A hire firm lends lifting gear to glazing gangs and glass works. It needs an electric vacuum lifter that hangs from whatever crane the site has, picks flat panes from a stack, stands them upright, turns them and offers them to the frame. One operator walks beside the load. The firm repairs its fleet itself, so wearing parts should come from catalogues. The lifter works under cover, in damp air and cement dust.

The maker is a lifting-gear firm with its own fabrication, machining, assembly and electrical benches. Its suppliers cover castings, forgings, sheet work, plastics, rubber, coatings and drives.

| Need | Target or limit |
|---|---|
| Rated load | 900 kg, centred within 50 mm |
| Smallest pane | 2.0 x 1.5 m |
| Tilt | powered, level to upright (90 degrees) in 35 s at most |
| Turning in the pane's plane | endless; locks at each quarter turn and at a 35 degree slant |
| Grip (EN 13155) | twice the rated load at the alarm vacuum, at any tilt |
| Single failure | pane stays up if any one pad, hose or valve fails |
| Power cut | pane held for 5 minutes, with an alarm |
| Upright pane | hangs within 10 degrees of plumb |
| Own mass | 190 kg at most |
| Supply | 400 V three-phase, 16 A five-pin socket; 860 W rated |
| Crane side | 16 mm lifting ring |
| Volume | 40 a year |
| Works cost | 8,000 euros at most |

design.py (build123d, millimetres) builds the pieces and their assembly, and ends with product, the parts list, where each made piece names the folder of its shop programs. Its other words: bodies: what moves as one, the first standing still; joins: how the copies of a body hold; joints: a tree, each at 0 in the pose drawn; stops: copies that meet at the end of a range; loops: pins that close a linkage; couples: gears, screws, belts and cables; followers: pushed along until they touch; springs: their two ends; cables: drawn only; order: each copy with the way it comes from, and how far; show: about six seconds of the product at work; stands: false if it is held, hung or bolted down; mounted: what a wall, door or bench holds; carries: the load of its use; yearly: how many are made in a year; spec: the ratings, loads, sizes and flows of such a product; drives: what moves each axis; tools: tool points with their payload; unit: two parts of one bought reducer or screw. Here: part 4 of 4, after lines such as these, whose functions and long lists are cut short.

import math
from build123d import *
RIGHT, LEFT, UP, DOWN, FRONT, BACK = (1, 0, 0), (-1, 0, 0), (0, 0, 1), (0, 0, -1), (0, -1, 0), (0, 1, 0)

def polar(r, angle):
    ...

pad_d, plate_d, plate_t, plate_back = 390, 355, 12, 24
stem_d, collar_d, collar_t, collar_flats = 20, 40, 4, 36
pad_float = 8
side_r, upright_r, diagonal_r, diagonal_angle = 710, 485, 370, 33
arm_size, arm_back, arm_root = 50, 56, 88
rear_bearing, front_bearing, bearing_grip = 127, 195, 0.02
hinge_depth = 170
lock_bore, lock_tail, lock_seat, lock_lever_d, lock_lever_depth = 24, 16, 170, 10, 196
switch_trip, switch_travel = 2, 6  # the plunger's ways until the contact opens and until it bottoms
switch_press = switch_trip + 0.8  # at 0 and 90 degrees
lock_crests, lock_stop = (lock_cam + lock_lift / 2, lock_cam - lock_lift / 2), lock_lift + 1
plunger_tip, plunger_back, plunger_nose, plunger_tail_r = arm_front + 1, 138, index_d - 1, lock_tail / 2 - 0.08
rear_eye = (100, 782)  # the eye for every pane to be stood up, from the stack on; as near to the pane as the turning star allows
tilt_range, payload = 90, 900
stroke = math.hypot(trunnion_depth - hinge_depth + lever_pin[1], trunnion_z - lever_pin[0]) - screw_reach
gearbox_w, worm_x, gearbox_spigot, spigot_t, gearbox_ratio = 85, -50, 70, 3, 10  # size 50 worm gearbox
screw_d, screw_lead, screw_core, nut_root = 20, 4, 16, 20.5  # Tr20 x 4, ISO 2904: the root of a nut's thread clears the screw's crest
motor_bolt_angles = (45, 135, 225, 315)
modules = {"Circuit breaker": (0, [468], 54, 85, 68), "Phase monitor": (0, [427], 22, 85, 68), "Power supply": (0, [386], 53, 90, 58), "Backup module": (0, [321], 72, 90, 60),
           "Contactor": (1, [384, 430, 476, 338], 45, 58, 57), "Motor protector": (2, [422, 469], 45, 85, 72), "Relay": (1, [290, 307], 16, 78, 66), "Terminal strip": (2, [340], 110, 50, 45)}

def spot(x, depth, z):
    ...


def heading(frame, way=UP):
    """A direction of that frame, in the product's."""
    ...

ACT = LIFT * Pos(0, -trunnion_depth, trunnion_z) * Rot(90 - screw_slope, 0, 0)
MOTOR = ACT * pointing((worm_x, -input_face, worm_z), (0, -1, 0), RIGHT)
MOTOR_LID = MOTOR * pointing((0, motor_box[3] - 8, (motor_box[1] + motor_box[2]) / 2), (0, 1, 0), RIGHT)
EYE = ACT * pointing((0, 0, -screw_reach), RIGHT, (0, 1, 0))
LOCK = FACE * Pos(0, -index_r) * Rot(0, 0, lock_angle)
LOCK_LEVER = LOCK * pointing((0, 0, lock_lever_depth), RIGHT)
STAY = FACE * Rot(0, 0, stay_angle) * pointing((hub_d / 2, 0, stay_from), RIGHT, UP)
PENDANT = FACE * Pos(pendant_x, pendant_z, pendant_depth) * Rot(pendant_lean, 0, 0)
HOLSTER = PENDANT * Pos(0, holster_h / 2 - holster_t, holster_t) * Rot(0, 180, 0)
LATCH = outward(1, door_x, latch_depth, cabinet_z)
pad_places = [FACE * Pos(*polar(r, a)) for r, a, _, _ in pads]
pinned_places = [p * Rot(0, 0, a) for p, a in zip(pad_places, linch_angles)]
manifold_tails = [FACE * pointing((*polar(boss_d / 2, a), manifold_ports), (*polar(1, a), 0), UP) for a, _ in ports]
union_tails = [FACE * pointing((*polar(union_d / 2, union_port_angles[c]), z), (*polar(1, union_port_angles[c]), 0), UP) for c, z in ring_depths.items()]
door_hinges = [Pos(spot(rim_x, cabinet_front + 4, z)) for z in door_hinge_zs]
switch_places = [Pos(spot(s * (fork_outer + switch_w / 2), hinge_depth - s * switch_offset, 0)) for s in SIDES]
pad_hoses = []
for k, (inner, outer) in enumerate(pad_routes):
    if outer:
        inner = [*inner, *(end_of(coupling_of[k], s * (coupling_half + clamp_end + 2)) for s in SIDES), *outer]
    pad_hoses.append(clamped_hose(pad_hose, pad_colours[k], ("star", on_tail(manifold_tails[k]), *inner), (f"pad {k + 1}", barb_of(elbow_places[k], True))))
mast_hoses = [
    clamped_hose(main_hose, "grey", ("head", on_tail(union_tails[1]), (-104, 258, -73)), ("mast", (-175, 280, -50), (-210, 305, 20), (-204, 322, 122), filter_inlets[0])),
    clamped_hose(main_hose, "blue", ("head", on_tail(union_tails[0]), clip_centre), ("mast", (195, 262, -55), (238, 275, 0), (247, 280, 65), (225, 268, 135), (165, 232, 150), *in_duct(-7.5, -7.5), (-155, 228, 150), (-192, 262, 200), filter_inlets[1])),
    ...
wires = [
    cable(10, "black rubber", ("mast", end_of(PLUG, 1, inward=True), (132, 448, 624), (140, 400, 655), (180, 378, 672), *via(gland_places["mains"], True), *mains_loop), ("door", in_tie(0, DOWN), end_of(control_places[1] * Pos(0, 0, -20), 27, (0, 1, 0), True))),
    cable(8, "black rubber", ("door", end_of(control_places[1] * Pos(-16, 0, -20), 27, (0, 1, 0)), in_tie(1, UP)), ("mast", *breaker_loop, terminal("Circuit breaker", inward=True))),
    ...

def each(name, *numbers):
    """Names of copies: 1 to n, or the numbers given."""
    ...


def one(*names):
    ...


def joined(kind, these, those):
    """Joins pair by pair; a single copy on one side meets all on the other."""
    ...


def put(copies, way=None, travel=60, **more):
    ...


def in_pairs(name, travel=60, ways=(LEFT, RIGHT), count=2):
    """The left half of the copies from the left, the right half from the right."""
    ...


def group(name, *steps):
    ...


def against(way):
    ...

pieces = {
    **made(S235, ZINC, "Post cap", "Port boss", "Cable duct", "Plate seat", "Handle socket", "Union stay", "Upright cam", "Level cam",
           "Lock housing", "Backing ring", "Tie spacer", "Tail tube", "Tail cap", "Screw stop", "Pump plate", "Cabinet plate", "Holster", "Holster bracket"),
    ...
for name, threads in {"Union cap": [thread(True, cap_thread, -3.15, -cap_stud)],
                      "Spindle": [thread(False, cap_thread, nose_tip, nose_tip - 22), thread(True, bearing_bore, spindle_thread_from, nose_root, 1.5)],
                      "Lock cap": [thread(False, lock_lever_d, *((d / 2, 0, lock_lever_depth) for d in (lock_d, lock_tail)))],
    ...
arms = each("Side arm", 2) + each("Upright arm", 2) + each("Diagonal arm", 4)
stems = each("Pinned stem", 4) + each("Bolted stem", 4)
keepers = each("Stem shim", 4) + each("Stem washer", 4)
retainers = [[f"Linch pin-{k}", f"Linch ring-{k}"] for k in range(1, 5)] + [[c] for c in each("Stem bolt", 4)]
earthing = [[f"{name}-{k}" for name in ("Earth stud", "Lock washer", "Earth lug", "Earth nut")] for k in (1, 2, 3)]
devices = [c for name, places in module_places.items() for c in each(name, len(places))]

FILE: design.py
bodies = {
    "mast": ["Post-1"],
    "shackle": one("Crane ring", "Shackle", "Shackle bolt", "Shackle nut"),
    "head": one("Head plate", "Hub", "Handle socket", "Socket plug", "Lock housing", "Lock spring", "Union stay", "Stay bolt", "Upright cam", "Level cam", "Clip post", "Hose clip", "Clip screw",
                "Lip seal", "Hub seal", "Union body", "Lever pin") + each("Hinge lug", 4) + each("Pivot bush", 4) + each("Tilt lever", 2) + each("Head rib", 2) + each("Cam screw", 4)
            + each("Bearing cup", 2) + each("Hub circlip", 2) + each("Union seal", 3) + each("Union tail", 2) + each("Grease nipple", 2) + ["Circlip-3", "Pin screw-3"],
    "plunger": one("Plunger", "Lock cap", "Lock lever", "Ball knob"),
    "star": one("Index disc", "Backing ring", "Star boss", "Spindle", "Spindle nut", "Union cap", "Core tube", "Manifold", "Manifold seal") + arms + each("Bearing cone", 2)
            + each("Spindle screw", 4) + each("Core seal", 2) + each("Hose tail", 8) + each("Hose coupling", 3) + each("Pad spring", 8),
    **{f"pad {k}": [f"{name}-{k}" for name in ("Pad plate", "Gasket", "Port screen", "Elbow", "Stem seal", "Pad screw")] + [stems[k - 1], keepers[k - 1], *retainers[k - 1]] for k in range(1, 9)},
    "actuator": one("Trunnion block", "Bearing retainer", "Gearbox case", "Top plate", "Tail tube", "Tail cap", "Tube screw", "Motor stator", "Motor cowl", "Motor lid")
                + each("Trunnion pin", 2) + each("Trunnion screw", 2) + each("Thrust race", 2) + each("Gearbox screw", 4) + each("Tie spacer", 4) + each("Tie bolt", 4)
                + each("Terminal box screw", 4) + each("Motor bolt", 4) + each("Gland", 2) + ["Grease nipple-3"],
    "nut": one("Drive nut", "Safety nut", "Worm wheel", "Nut seal") + each("Thrust cage", 2),
    "rotor": one("Motor rotor", "Worm"),
    "screw": one("Lead screw", "Screw stop", "Stop bolt", "Screw eye", "Clevis bush", "Spring pin"),
    "upright switch": ["Switch plunger-2"],
    "level switch": ["Switch plunger-1"],
    "door": one("Door", "Latch housing", "Latch nut", "Stop bezel", "Stop button", "Isolator bezel", "Isolator knob", "Isolator", "Contact block") + each("Socket leaf", 2)
            + each("Cable tie", 3) + earthing[1] + ["Cabinet rim-2"],
    "latch": one("Latch insert", "Latch tongue", "Latch screw")}

posts = each("Post", 2)
# Welds are MAG fillets, TIG on the cabinet, holster and tail tube; the studs are arc stud welds.
# Anaerobic compound seals the union cap and all pipe threads, and locks the lock lever and each screw in metal that has no lock nut or lock washer.
joins = [
    *(j for name, count in (("Post cap", 4), ("Inner fork", 2), ("Outer fork", 2), ("Plate seat", 4), ("Handle ear", 2), ("Weld stud", 8)) for j in joined("weld", each(name, count), posts)),
    *joined("weld", each("Port boss", 6), posts * 3), *joined("weld", "Crosspiece-1", posts + ["Lifting lug-1"]), *joined("weld", "Cable duct-1", posts),
    *joined("weld", "Handlebar-1", each("Handle bracket", 2)), *joined("press", "Handlebar-1", each("Grip", 2)),
    *joined("snap", each("Circlip", 3), each("Hinge pin", 2) + ["Lever pin-1"]),
    *joined("weld", "Head plate-1", one("Hub", "Lock housing", "Handle socket") + each("Hinge lug", 4) + each("Tilt lever", 2) + each("Head rib", 2)),
    *joined("weld", "Hub-1", each("Tilt lever", 2) + each("Head rib", 2) + ["Union stay-1"]),
    *joined("press", each("Pivot bush", 6), each("Hinge lug", 4) + each("Cheek", 2)), *joined("press", "Socket plug-1", "Handle socket-1"),
    *joined("press", "Hub-1", each("Bearing cup", 2) + ["Lip seal-1"]), *joined("snap", each("Hub circlip", 2), "Hub-1"), *joined("glue", "Hub seal-1", "Hub-1"),
    *joined("press", "Spindle-1", "Bearing cone-1"),
    *joined("weld", "Index disc-1", arms + ["Star boss-1"]), *joined("weld", "Backing ring-1", arms + ["Star boss-1"]),
    *joined("snap", each("Gasket", 8), each("Pad plate", 8)),  # stretched onto the rim, their lugs in its groove
    *joined("glue", each("Port screen", 8), each("Pad plate", 8)), *joined("snap", each("Linch ring", 4), stems[:4]),
    *joined("weld", each("Cheek", 2), "Cheek foot-1"), *joined("weld", "Tail cap-1", "Tail tube-1"),
    *joined("press", "Drive nut-1", "Nut seal-1"),
    *joined("press", "Screw eye-1", one("Clevis bush", "Spring pin")), *joined("snap", "Grommet-1", "Pump plate-1"),
    *joined("glue", "Alarm lid-1", each("Lamp window", 3) + ["Display window-1"]), *joined("glue", "Sound membrane-1", "Alarm box-1"),
    *joined("press", each("Door pin", 2), each("Pin leaf", 2)),
    *joined("weld", "Cabinet-1", each("Pin leaf", 2) + ["Cabinet rim-1"]), *joined("weld", "Door-1", each("Socket leaf", 2) + ["Cabinet rim-2"]), *joined("glue", "Door seal-1", "Cabinet rim-1"),
    *(j for name, (rail, depths, *_) in modules.items() for j in joined("snap", each(name, len(depths)), f"Rail-{rail + 1}")),
    *joined("weld", "Holster-1", "Holster bracket-1"), *joined("rests", "Pendant-1", "Holster-1"), *joined("rests", "Plug head-1", "Cabinet-1"), *joined("rests", "Plug body-1", "Cabinet-1"),
    *joined("press", each("Gauge dial", 2) * 2, each("Gauge pointer", 2) + each("Gauge", 2)),  # the pointer turns on its movement inside the bought gauge
    *joined("snap", one("Reset button", "Isolator knob"), one("Reset bezel", "Isolator bezel")),  # they move in their bought bezels
    *joined("weld", each("Earth stud", 3), one("Cabinet", "Door", "Pump plate")), *joined("glue", ["Door-1"] * 3 + ["Cabinet-1"], each("Cable tie", 4)),
    *joined("press", "Cable duct-1", each("Duct bush", 2)),
    *joined("linked", "Crane ring-1", "Shackle-1")]

UP_SCREW, ACROSS_SCREW = heading(ACT), heading(ACT, (0, 1, 0))
where = lambda place: [round(v, 3) for v in (place.position if isinstance(place, Location) else place)]

joints = [
    {"name": "swing", "type": "hinge", "on": "mast", "moves": "shackle", "at": where(spot(0, *rear_eye)), "axis": RIGHT, "slack": True},
    {"name": "tilt", "type": "hinge", "on": "mast", "moves": "head", "at": where(spot(0, hinge_depth, 0)), "axis": LEFT, "range": [0, tilt_range]},
    {"name": "lock", "type": "turn-slide", "on": "head", "moves": "plunger", "at": where(LOCK * Pos(0, 0, plunger_back)), "axis": FRONT, "range": {"slide": [0, lock_stop]}},
    {"name": "rotation", "type": "hinge", "on": "head", "moves": "star", "at": where(spot(0, rear_bearing + 34, 0)), "axis": FRONT, "after": {"lock.turn": 180}, "holds_by": ["Plunger-1", "Index disc-1"]},
    {"name": "trunnion", "type": "hinge", "on": "mast", "moves": "actuator", "at": where(ACT), "axis": LEFT, "range": [-8, 9]},
    {"name": "stroke", "type": "slide", "on": "actuator", "moves": "screw", "at": where(ACT), "axis": against(UP_SCREW), "range": [0, round(stroke, 2)]},
    {"name": "nut", "type": "hinge", "on": "actuator", "moves": "nut", "at": where(ACT), "axis": UP_SCREW},
    {"name": "rotor", "type": "hinge", "on": "actuator", "moves": "rotor", "at": where(MOTOR), "axis": heading(MOTOR)},
    *({"name": f"float {k + 1}", "type": "slide", "on": "star", "moves": f"pad {k + 1}", "at": where(p * Pos(0, 0, arm_back + arm_size / 2)), "axis": FRONT, "range": [0, pad_float]} for k, p in enumerate(pad_places)),
    {"name": "upright switch", "type": "slide", "on": "mast", "moves": "upright switch", "at": where(switch_places[1] * Pos(0, 0, 40)), "axis": UP, "range": [-switch_press, switch_travel - switch_press]},
    {"name": "level switch", "type": "slide", "on": "mast", "moves": "level switch", "at": where(switch_places[0] * Pos(0, 0, 40)), "axis": UP, "range": [0, switch_travel]},
    {"name": "door", "type": "hinge", "on": "mast", "moves": "door", "at": where(door_hinges[0]), "axis": DOWN, "range": [0, 135], "after": {"latch": 90}, "holds_by": ["Latch tongue-1", "Cabinet rim-1"]},
    {"name": "latch", "type": "hinge", "on": "door", "moves": "latch", "at": where(LATCH), "axis": RIGHT, "holds_by": ["Latch tongue-1", "Cabinet rim-1"]}]

order = [  # each weldment is welded, reamed and coated before anything is fitted to it; its welding stands here among the fitting steps
    group("mast", put("Post-1"), put("Crosspiece-1", RIGHT), put("Post-2", RIGHT), put(each("Post cap", 1, 3), DOWN), put(each("Post cap", 2, 4), UP), put("Lifting lug-1", UP, 100),
          put(each("Inner fork", 2), DOWN, 130), in_pairs("Outer fork"), in_pairs("Plate seat", count=4), put(each("Handle ear", 2), FRONT), put(each("Port boss", 6), FRONT),
          put("Cable duct-1", FRONT), put(each("Weld stud", 8), FRONT), put(each("Post plug", 1, 3), DOWN, 20), put(each("Post plug", 2, 4), UP, 20),
          put(one("Check tee", "Check elbow") + each("Elbow", 9, 10) + each("Vacuum switch", 2), FRONT), in_pairs("Duct bush", 20)),
    put("@mast"),
    group("cheeks", put("Cheek foot-1"), put(each("Cheek", 2), FRONT), put("Pivot bush-5", LEFT, 20), put("Pivot bush-6", RIGHT, 20)),
    put("@cheeks", FRONT), put(each("Cheek washer", 8), FRONT, 20), put(each("Cheek nut", 8), FRONT, 20),
    group("star", put("Index disc-1"), put("Star boss-1", BACK, 90), *(put(arm, BACK) for arm in arms), put("Backing ring-1", BACK), put("Spindle-1", BACK, 230),
          group("manifold", put("Manifold-1"), put("Manifold seal-1", FRONT), group("core", put("Core tube-1"), put("Core seal-1", BACK, 10), put("Core seal-2", FRONT, 10)), put("@core", FRONT),
                *(put(f"Hose tail-{k + 1}", heading(p), 30) for k, p in enumerate(manifold_tails))),
          put("@manifold", BACK, 220), put(each("Spindle screw", 4), BACK),
          group("head", put("Head plate-1"), put(one("Hub", "Lock housing"), FRONT, 90), put(each("Hinge lug", 4), FRONT), put(each("Tilt lever", 2) + each("Head rib", 2), FRONT, 80),
                put("Handle socket-1", FRONT, 80), put("Union stay-1", FRONT), put("Socket plug-1", FRONT), put(each("Pivot bush", 1, 3), LEFT, 16), put(each("Pivot bush", 2, 4), RIGHT, 16),
                put("Hub circlip-1", BACK, 40), put("Hub circlip-2", FRONT, 40), put("Grease nipple-1", UP, 20),
                put("Bearing cup-2", FRONT),  # pressed on the bench, with the hub's rear face on the anvil
                put(one("Bearing cup", "Bearing cone"), BACK), put("Lip seal-1", BACK),
                put("Lock spring-1", BACK), put("Plunger-1", BACK, 100), put("Lock cap-1", FRONT, 40), put("Lock lever-1", heading(LOCK_LEVER), 30), put("Ball knob-1", heading(LOCK_LEVER), 30),
                group("eye", put("Screw eye-1"), put("Clevis bush-1", RIGHT), put("Lead screw-1", UP_SCREW, 40), put("Spring pin-1", ACROSS_SCREW, 40)),
                put("@eye", UP_SCREW, 70), put("Lever pin-1", RIGHT, 90), put("Circlip-3", LEFT, 20), put("Pin screw-3", UP, 20), put("Grease nipple-2", RIGHT, 20),
                put("Clip post-1", FRONT), put("Hose clip-1", FRONT), put("Clip screw-1", FRONT)),
          put("@head", FRONT, 170), put("Bearing cone-2", FRONT, 110), put("Spindle nut-1", FRONT, 90), put("Hub seal-1", FRONT, 90),
          group("union", put("Union body-1"), *(put(c, FRONT, 70) for c in each("Union seal", 3)), *(put(f"Union tail-{k + 1}", heading(p), 30) for k, p in enumerate(union_tails))),
          put("@union", FRONT, 90), put("Union cap-1", FRONT, 30), put("Stay bolt-1", heading(STAY), 20)),
    put("@star", against(UP_SCREW), 560), *in_pairs("Hinge pin", 90), put("Circlip-1", RIGHT, 8), put("Circlip-2", LEFT, 8), put(each("Pin screw", 2), DOWN, 20),
    put("Level cam-1", LEFT), put("Upright cam-1", RIGHT), *in_pairs("Cam screw", count=4),
    put(one("Limit switch", "Switch plunger"), LEFT), put(["Limit switch-2", "Switch plunger-2"], RIGHT), *in_pairs("Switch screw", count=4),
    group("actuator", put("Trunnion block-1"), put("Grease nipple-3", ACROSS_SCREW, 20), put(one("Thrust race", "Thrust cage"), UP_SCREW), put("Drive nut-1", UP_SCREW, 70), put(["Thrust race-2", "Thrust cage-2"], UP_SCREW, 90),
          put("Bearing retainer-1", UP_SCREW, 80), put("Nut seal-1", against(UP_SCREW), 20), put(one("Gearbox case", "Worm wheel", "Worm"), UP_SCREW, 70),
          put("Safety nut-1", UP_SCREW, 50), put(each("Gearbox screw", 4), against(UP_SCREW), 70), put(each("Tie spacer", 2), LEFT), put(each("Tie spacer", 3, 4), RIGHT), put("Top plate-1", UP_SCREW), put(each("Tie bolt", 4), UP_SCREW, 130),
          put(one("Motor stator", "Motor rotor", "Motor cowl", "Motor lid"), heading(MOTOR)), put(each("Terminal box screw", 4), heading(MOTOR_LID), 20), put(each("Gland", 2), RIGHT, 20),
          *(put(f"Motor bolt-{k + 1}", path=[heading(MOTOR, (0, 0, 18.5)), heading(MOTOR, (0, math.copysign(90, polar(1, a)[1]), 0)) if k > 1 else heading(MOTOR, (*polar(90, a), 0))]) for k, a in enumerate(motor_bolt_angles))),
    put("@actuator", UP_SCREW, 440),  # turning the motor runs it down the screw
    *in_pairs("Trunnion pin", 50), put(each("Trunnion screw", 2), path=[heading(ACT, (0, 0, -20)), heading(ACT, (0, -150, 0))]),
    put("Screw stop-1", UP_SCREW, 20), put("Stop bolt-1", UP_SCREW, 30),
    group("tail", put("Tail tube-1"), put("Tail cap-1", UP_SCREW)), put("@tail", UP_SCREW, 290), put("Tube screw-1", against(ACROSS_SCREW), 20),
    group("handle", put("Handlebar-1"), in_pairs("Handle bracket", 200), in_pairs("Grip", 120)), put("@handle", FRONT, 150),
    *in_pairs("Handle bolt", 30, count=4), *in_pairs("Handle nut", 20, (RIGHT, LEFT), 4),
    *(step for k in range(1, 9) for step in (
        group(f"pad {k}", put(f"Pad plate-{k}"), put(f"Gasket-{k}", BACK, 30), put(f"Port screen-{k}", BACK, 20), put(f"Elbow-{k}", FRONT, 20),
              put(f"Stem seal-{k}", FRONT, 20), put(stems[k - 1], FRONT, 20), put(f"Pad screw-{k}", BACK, 40), put(f"Pad spring-{k}", FRONT, 100)),
        put(f"@pad {k}", BACK, 80), put(keepers[k - 1], FRONT, 20), put(retainers[k - 1], heading(pinned_places[k - 1], RIGHT) if k < 5 else FRONT, 30))),
    put(each("Hose coupling", 3), FRONT),
    group("vacuum side", put("Pump plate-1"), [put(c, LEFT, 20) for c in earthing[2]], put("Grommet-1", LEFT, 20),
          group("pump", put("Pump-1"), put(each("Pump mount", 4), RIGHT, 20), put("Hose tail-9", DOWN, 20)), put("@pump", LEFT), put(each("Plate nut", 4), RIGHT, 20),
          *(step for k in (1, 2) for step in (group(f"valve {k}", put([f"Valve body-{k}", f"Valve coil-{k}"]), put([f"Filter head-{k}", f"Filter bowl-{k}"], DOWN, 20), put(f"Elbow-{k + 10}", LEFT, 20)), put(f"@valve {k}", LEFT))),
          put(each("Valve screw", 4), RIGHT, 20), put("Alarm bracket-1", LEFT), put(each("Bracket bolt", 2), LEFT, 20), put(each("Plate nut", 5, 6), RIGHT, 20),
          group("alarm", put("Alarm box-1"), put("Alarm gland-1", RIGHT, 20), put("Alarm gland nut-1", path=[[-6, 0, 0], [0, -40, 0]]), put(each("Bulkhead nipple", 2), UP, 20), put(each("Nipple nut", 2), DOWN, 15),
                put("Sound membrane-1", UP, 15), put("Alarm board-1", FRONT, 20), put(each("Board screw", 4), FRONT, 20), put("Alarm seal-1", FRONT, 20),
                group("lid", put("Alarm lid-1"), put(each("Lamp window", 3) + one("Display window", "Alarm button"), FRONT, 20), put("Button nut-1", BACK, 20)),
                put("@lid", FRONT, 20), put(each("Lid screw", 4), BACK, 60)),
          put("@alarm", FRONT), put(each("Alarm screw", 2), BACK, 15)),
    put("@vacuum side", LEFT, 80),
    group("electrical side", put("Cabinet plate-1"),
          group("holster", put("Holster-1"), put("Holster bracket-1", heading(HOLSTER))), put("@holster", LEFT), put(each("Holster washer", 2), LEFT, 10), put(each("Holster bolt", 2), LEFT, 15),
          group("cabinet", put("Cabinet-1"), put("Cabinet rim-1", RIGHT), put(each("Pin leaf", 2), FRONT), [put(c, path=[[0, 0, 30], [80, 0, 0]]) for c in earthing[0]],
                put("Door seal-1", RIGHT), put("Cable tie-4", path=[[0, 30, 0], [80, 0, 0]]), put(each("Gland", 3, 4), UP, 20), put(each("Gland", *range(5, 12)), DOWN, 20),
                put(each("Gland nut", 2), path=[[0, 0, -25], [150, 0, 0]]), put(each("Gland nut", *range(3, 10)), path=[[0, 0, 25], [150, 0, 0]])),
          put("@cabinet", RIGHT), put(each("Panel spacer", 4), RIGHT, 150),
          group("panel", put("Switchgear panel-1"), put(each("Rail", 3), RIGHT), put(each("Rail screw", 6), RIGHT, 20), put(each("Rail nut", 6), LEFT, 20), put(devices, RIGHT, 20)),
          put("@panel", RIGHT, 150), put(each("Panel washer", 4), RIGHT, 150), put(each("Cabinet screw", 4), RIGHT, 150),
          put(each("Gauge", 2) + each("Gauge dial", 2) + each("Gauge pointer", 2), FRONT, 45), put(each("Gauge screw", 6), FRONT, 20),
          put(one("Reset bezel", "Reset button"), FRONT, 20), put("Contact block-2", path=[[0, 18, 0], [120, 0, 0]]),
          group("door", put("Door-1"), put("Cabinet rim-2", LEFT), put(each("Socket leaf", 2), FRONT), [put(c, LEFT, 30) for c in earthing[1]], put(each("Cable tie", 3), LEFT, 30),
                put(one("Stop bezel", "Stop button", "Isolator bezel", "Isolator knob", "Latch housing", "Latch insert"), RIGHT, 40),
                put(one("Contact block", "Isolator", "Latch nut"), LEFT, 40), put("Latch tongue-1", LEFT, 20), put("Latch screw-1", LEFT, 20)),
          put("@door", path=[[0, -11, 0], [60, 0, 0]]), put(each("Door pin", 2), UP, 55)),
    put("@electrical side", RIGHT, 250), *in_pairs("Side washer", 20, count=8), *in_pairs("Side bolt", 20, count=8),
    put(one("Pendant", "Pendant sleeve") + each("Pendant button", 6), heading(PENDANT, (0, 1, 0)), 100), put(one("Plug body", "Plug head"), UP),
    group("shackle", put("Shackle-1"), put("Crane ring-1", along="Shackle-1")), put("@shackle", UP), put("Shackle bolt-1", LEFT, 90), put("Shackle nut-1", RIGHT, 30)]

product = {
    "name": "Vacuum glass lifter, eight pads, 900 kg, powered tilt",
    "yearly": 40,
    "pieces": pieces,
    "bodies": bodies,
    "joins": joins,
    "joints": joints,
    "loops": [{"between": ["screw", "head"], "at": where(EYE), "axis": RIGHT}],
    "couples": [*({"follows": "nut", "drive": "stroke", "ratio": 360 / screw_lead, "between": [nut, "Lead screw-1"]} for nut in one("Drive nut", "Safety nut")),
                {"follows": "rotor", "drive": "nut", "ratio": gearbox_ratio, "between": ["Worm-1", "Worm wheel-1"], "unit": True}],
    "followers": [{"joint": "upright switch", "between": ["Switch plunger-2", "Upright cam-1"], "toward": -1}, {"joint": "level switch", "between": ["Switch plunger-1", "Level cam-1"], "toward": -1},
                  {"joint": "lock.slide", "between": ["Lock cap-1", "Lock housing-1"], "toward": -1}],
    "stops": [{"joint": "lock.slide", "at": 0, "between": ["Lock cap-1", "Lock housing-1"]}, {"joint": "lock.slide", "at": lock_stop, "between": ["Plunger-1", "Lock housing-1"]},
              *({"joint": f"float {k + 1}", "at": at, "between": [copies[k], arms[k]]} for k in range(8) for at, copies in ((0, keepers), (pad_float, stems)))],
    "springs": [{"copy": "Lock spring-1", "from": ["plunger", where(LOCK * Pos(0, 0, plunger_back))], "to": ["head", where(LOCK * Pos(0, 0, lock_seat))]},
                *({"copy": f"Pad spring-{k + 1}", "from": [f"pad {k + 1}", where(p * Pos(0, 0, plate_back + collar_t))], "to": ["star", where(p * Pos(0, 0, arm_back))]} for k, p in enumerate(pad_places))],
    "drives": [{"joint": "tilt", "by": ["Motor stator-1", "Motor rotor-1"], "rated": 2400, "peak": 4800, "speed": 3.2, "brake": True}],
    "carries": [{"on": each("Pad plate", 8), "newtons": round(payload * 9.81)}],
    "tools": [{"on": "Index disc-1", "at": where(spot(0, -10, 0)), "payload_kg": payload}],
    "cables": pad_hoses + mast_hoses + wires,
    "order": order,
    "show": [{"move": {f"float {k}": pad_float for k in range(1, 9)}, "seconds": 0.4}, {"move": {f"float {k}": 0 for k in range(1, 9)}, "seconds": 0.4},
             {"move": {"lock.turn": 180}, "seconds": 0.5}, {"move": {"rotation": 90}, "seconds": 1.5}, {"move": {"lock.turn": 0}, "seconds": 0.5},
             {"move": {"tilt": tilt_range}, "seconds": 2}, {"move": {"tilt": 0}, "seconds": 1.6}],
    "stands": False,
    "mounted": ["Crane ring-1"],
    "spec": {"size": [2 * side_r + pad_d, None, None], "volts": 400, "watts": 860,
             "grams": 170000,
             "flows": [{"of": "air", "bar": 0.8, "in": where(manifold_tails[2 - k] * Pos(0, 0, -3)), "out": where(p * Pos(0, 0, -3)), "bore": 4} for k, p in enumerate(union_tails)]}}
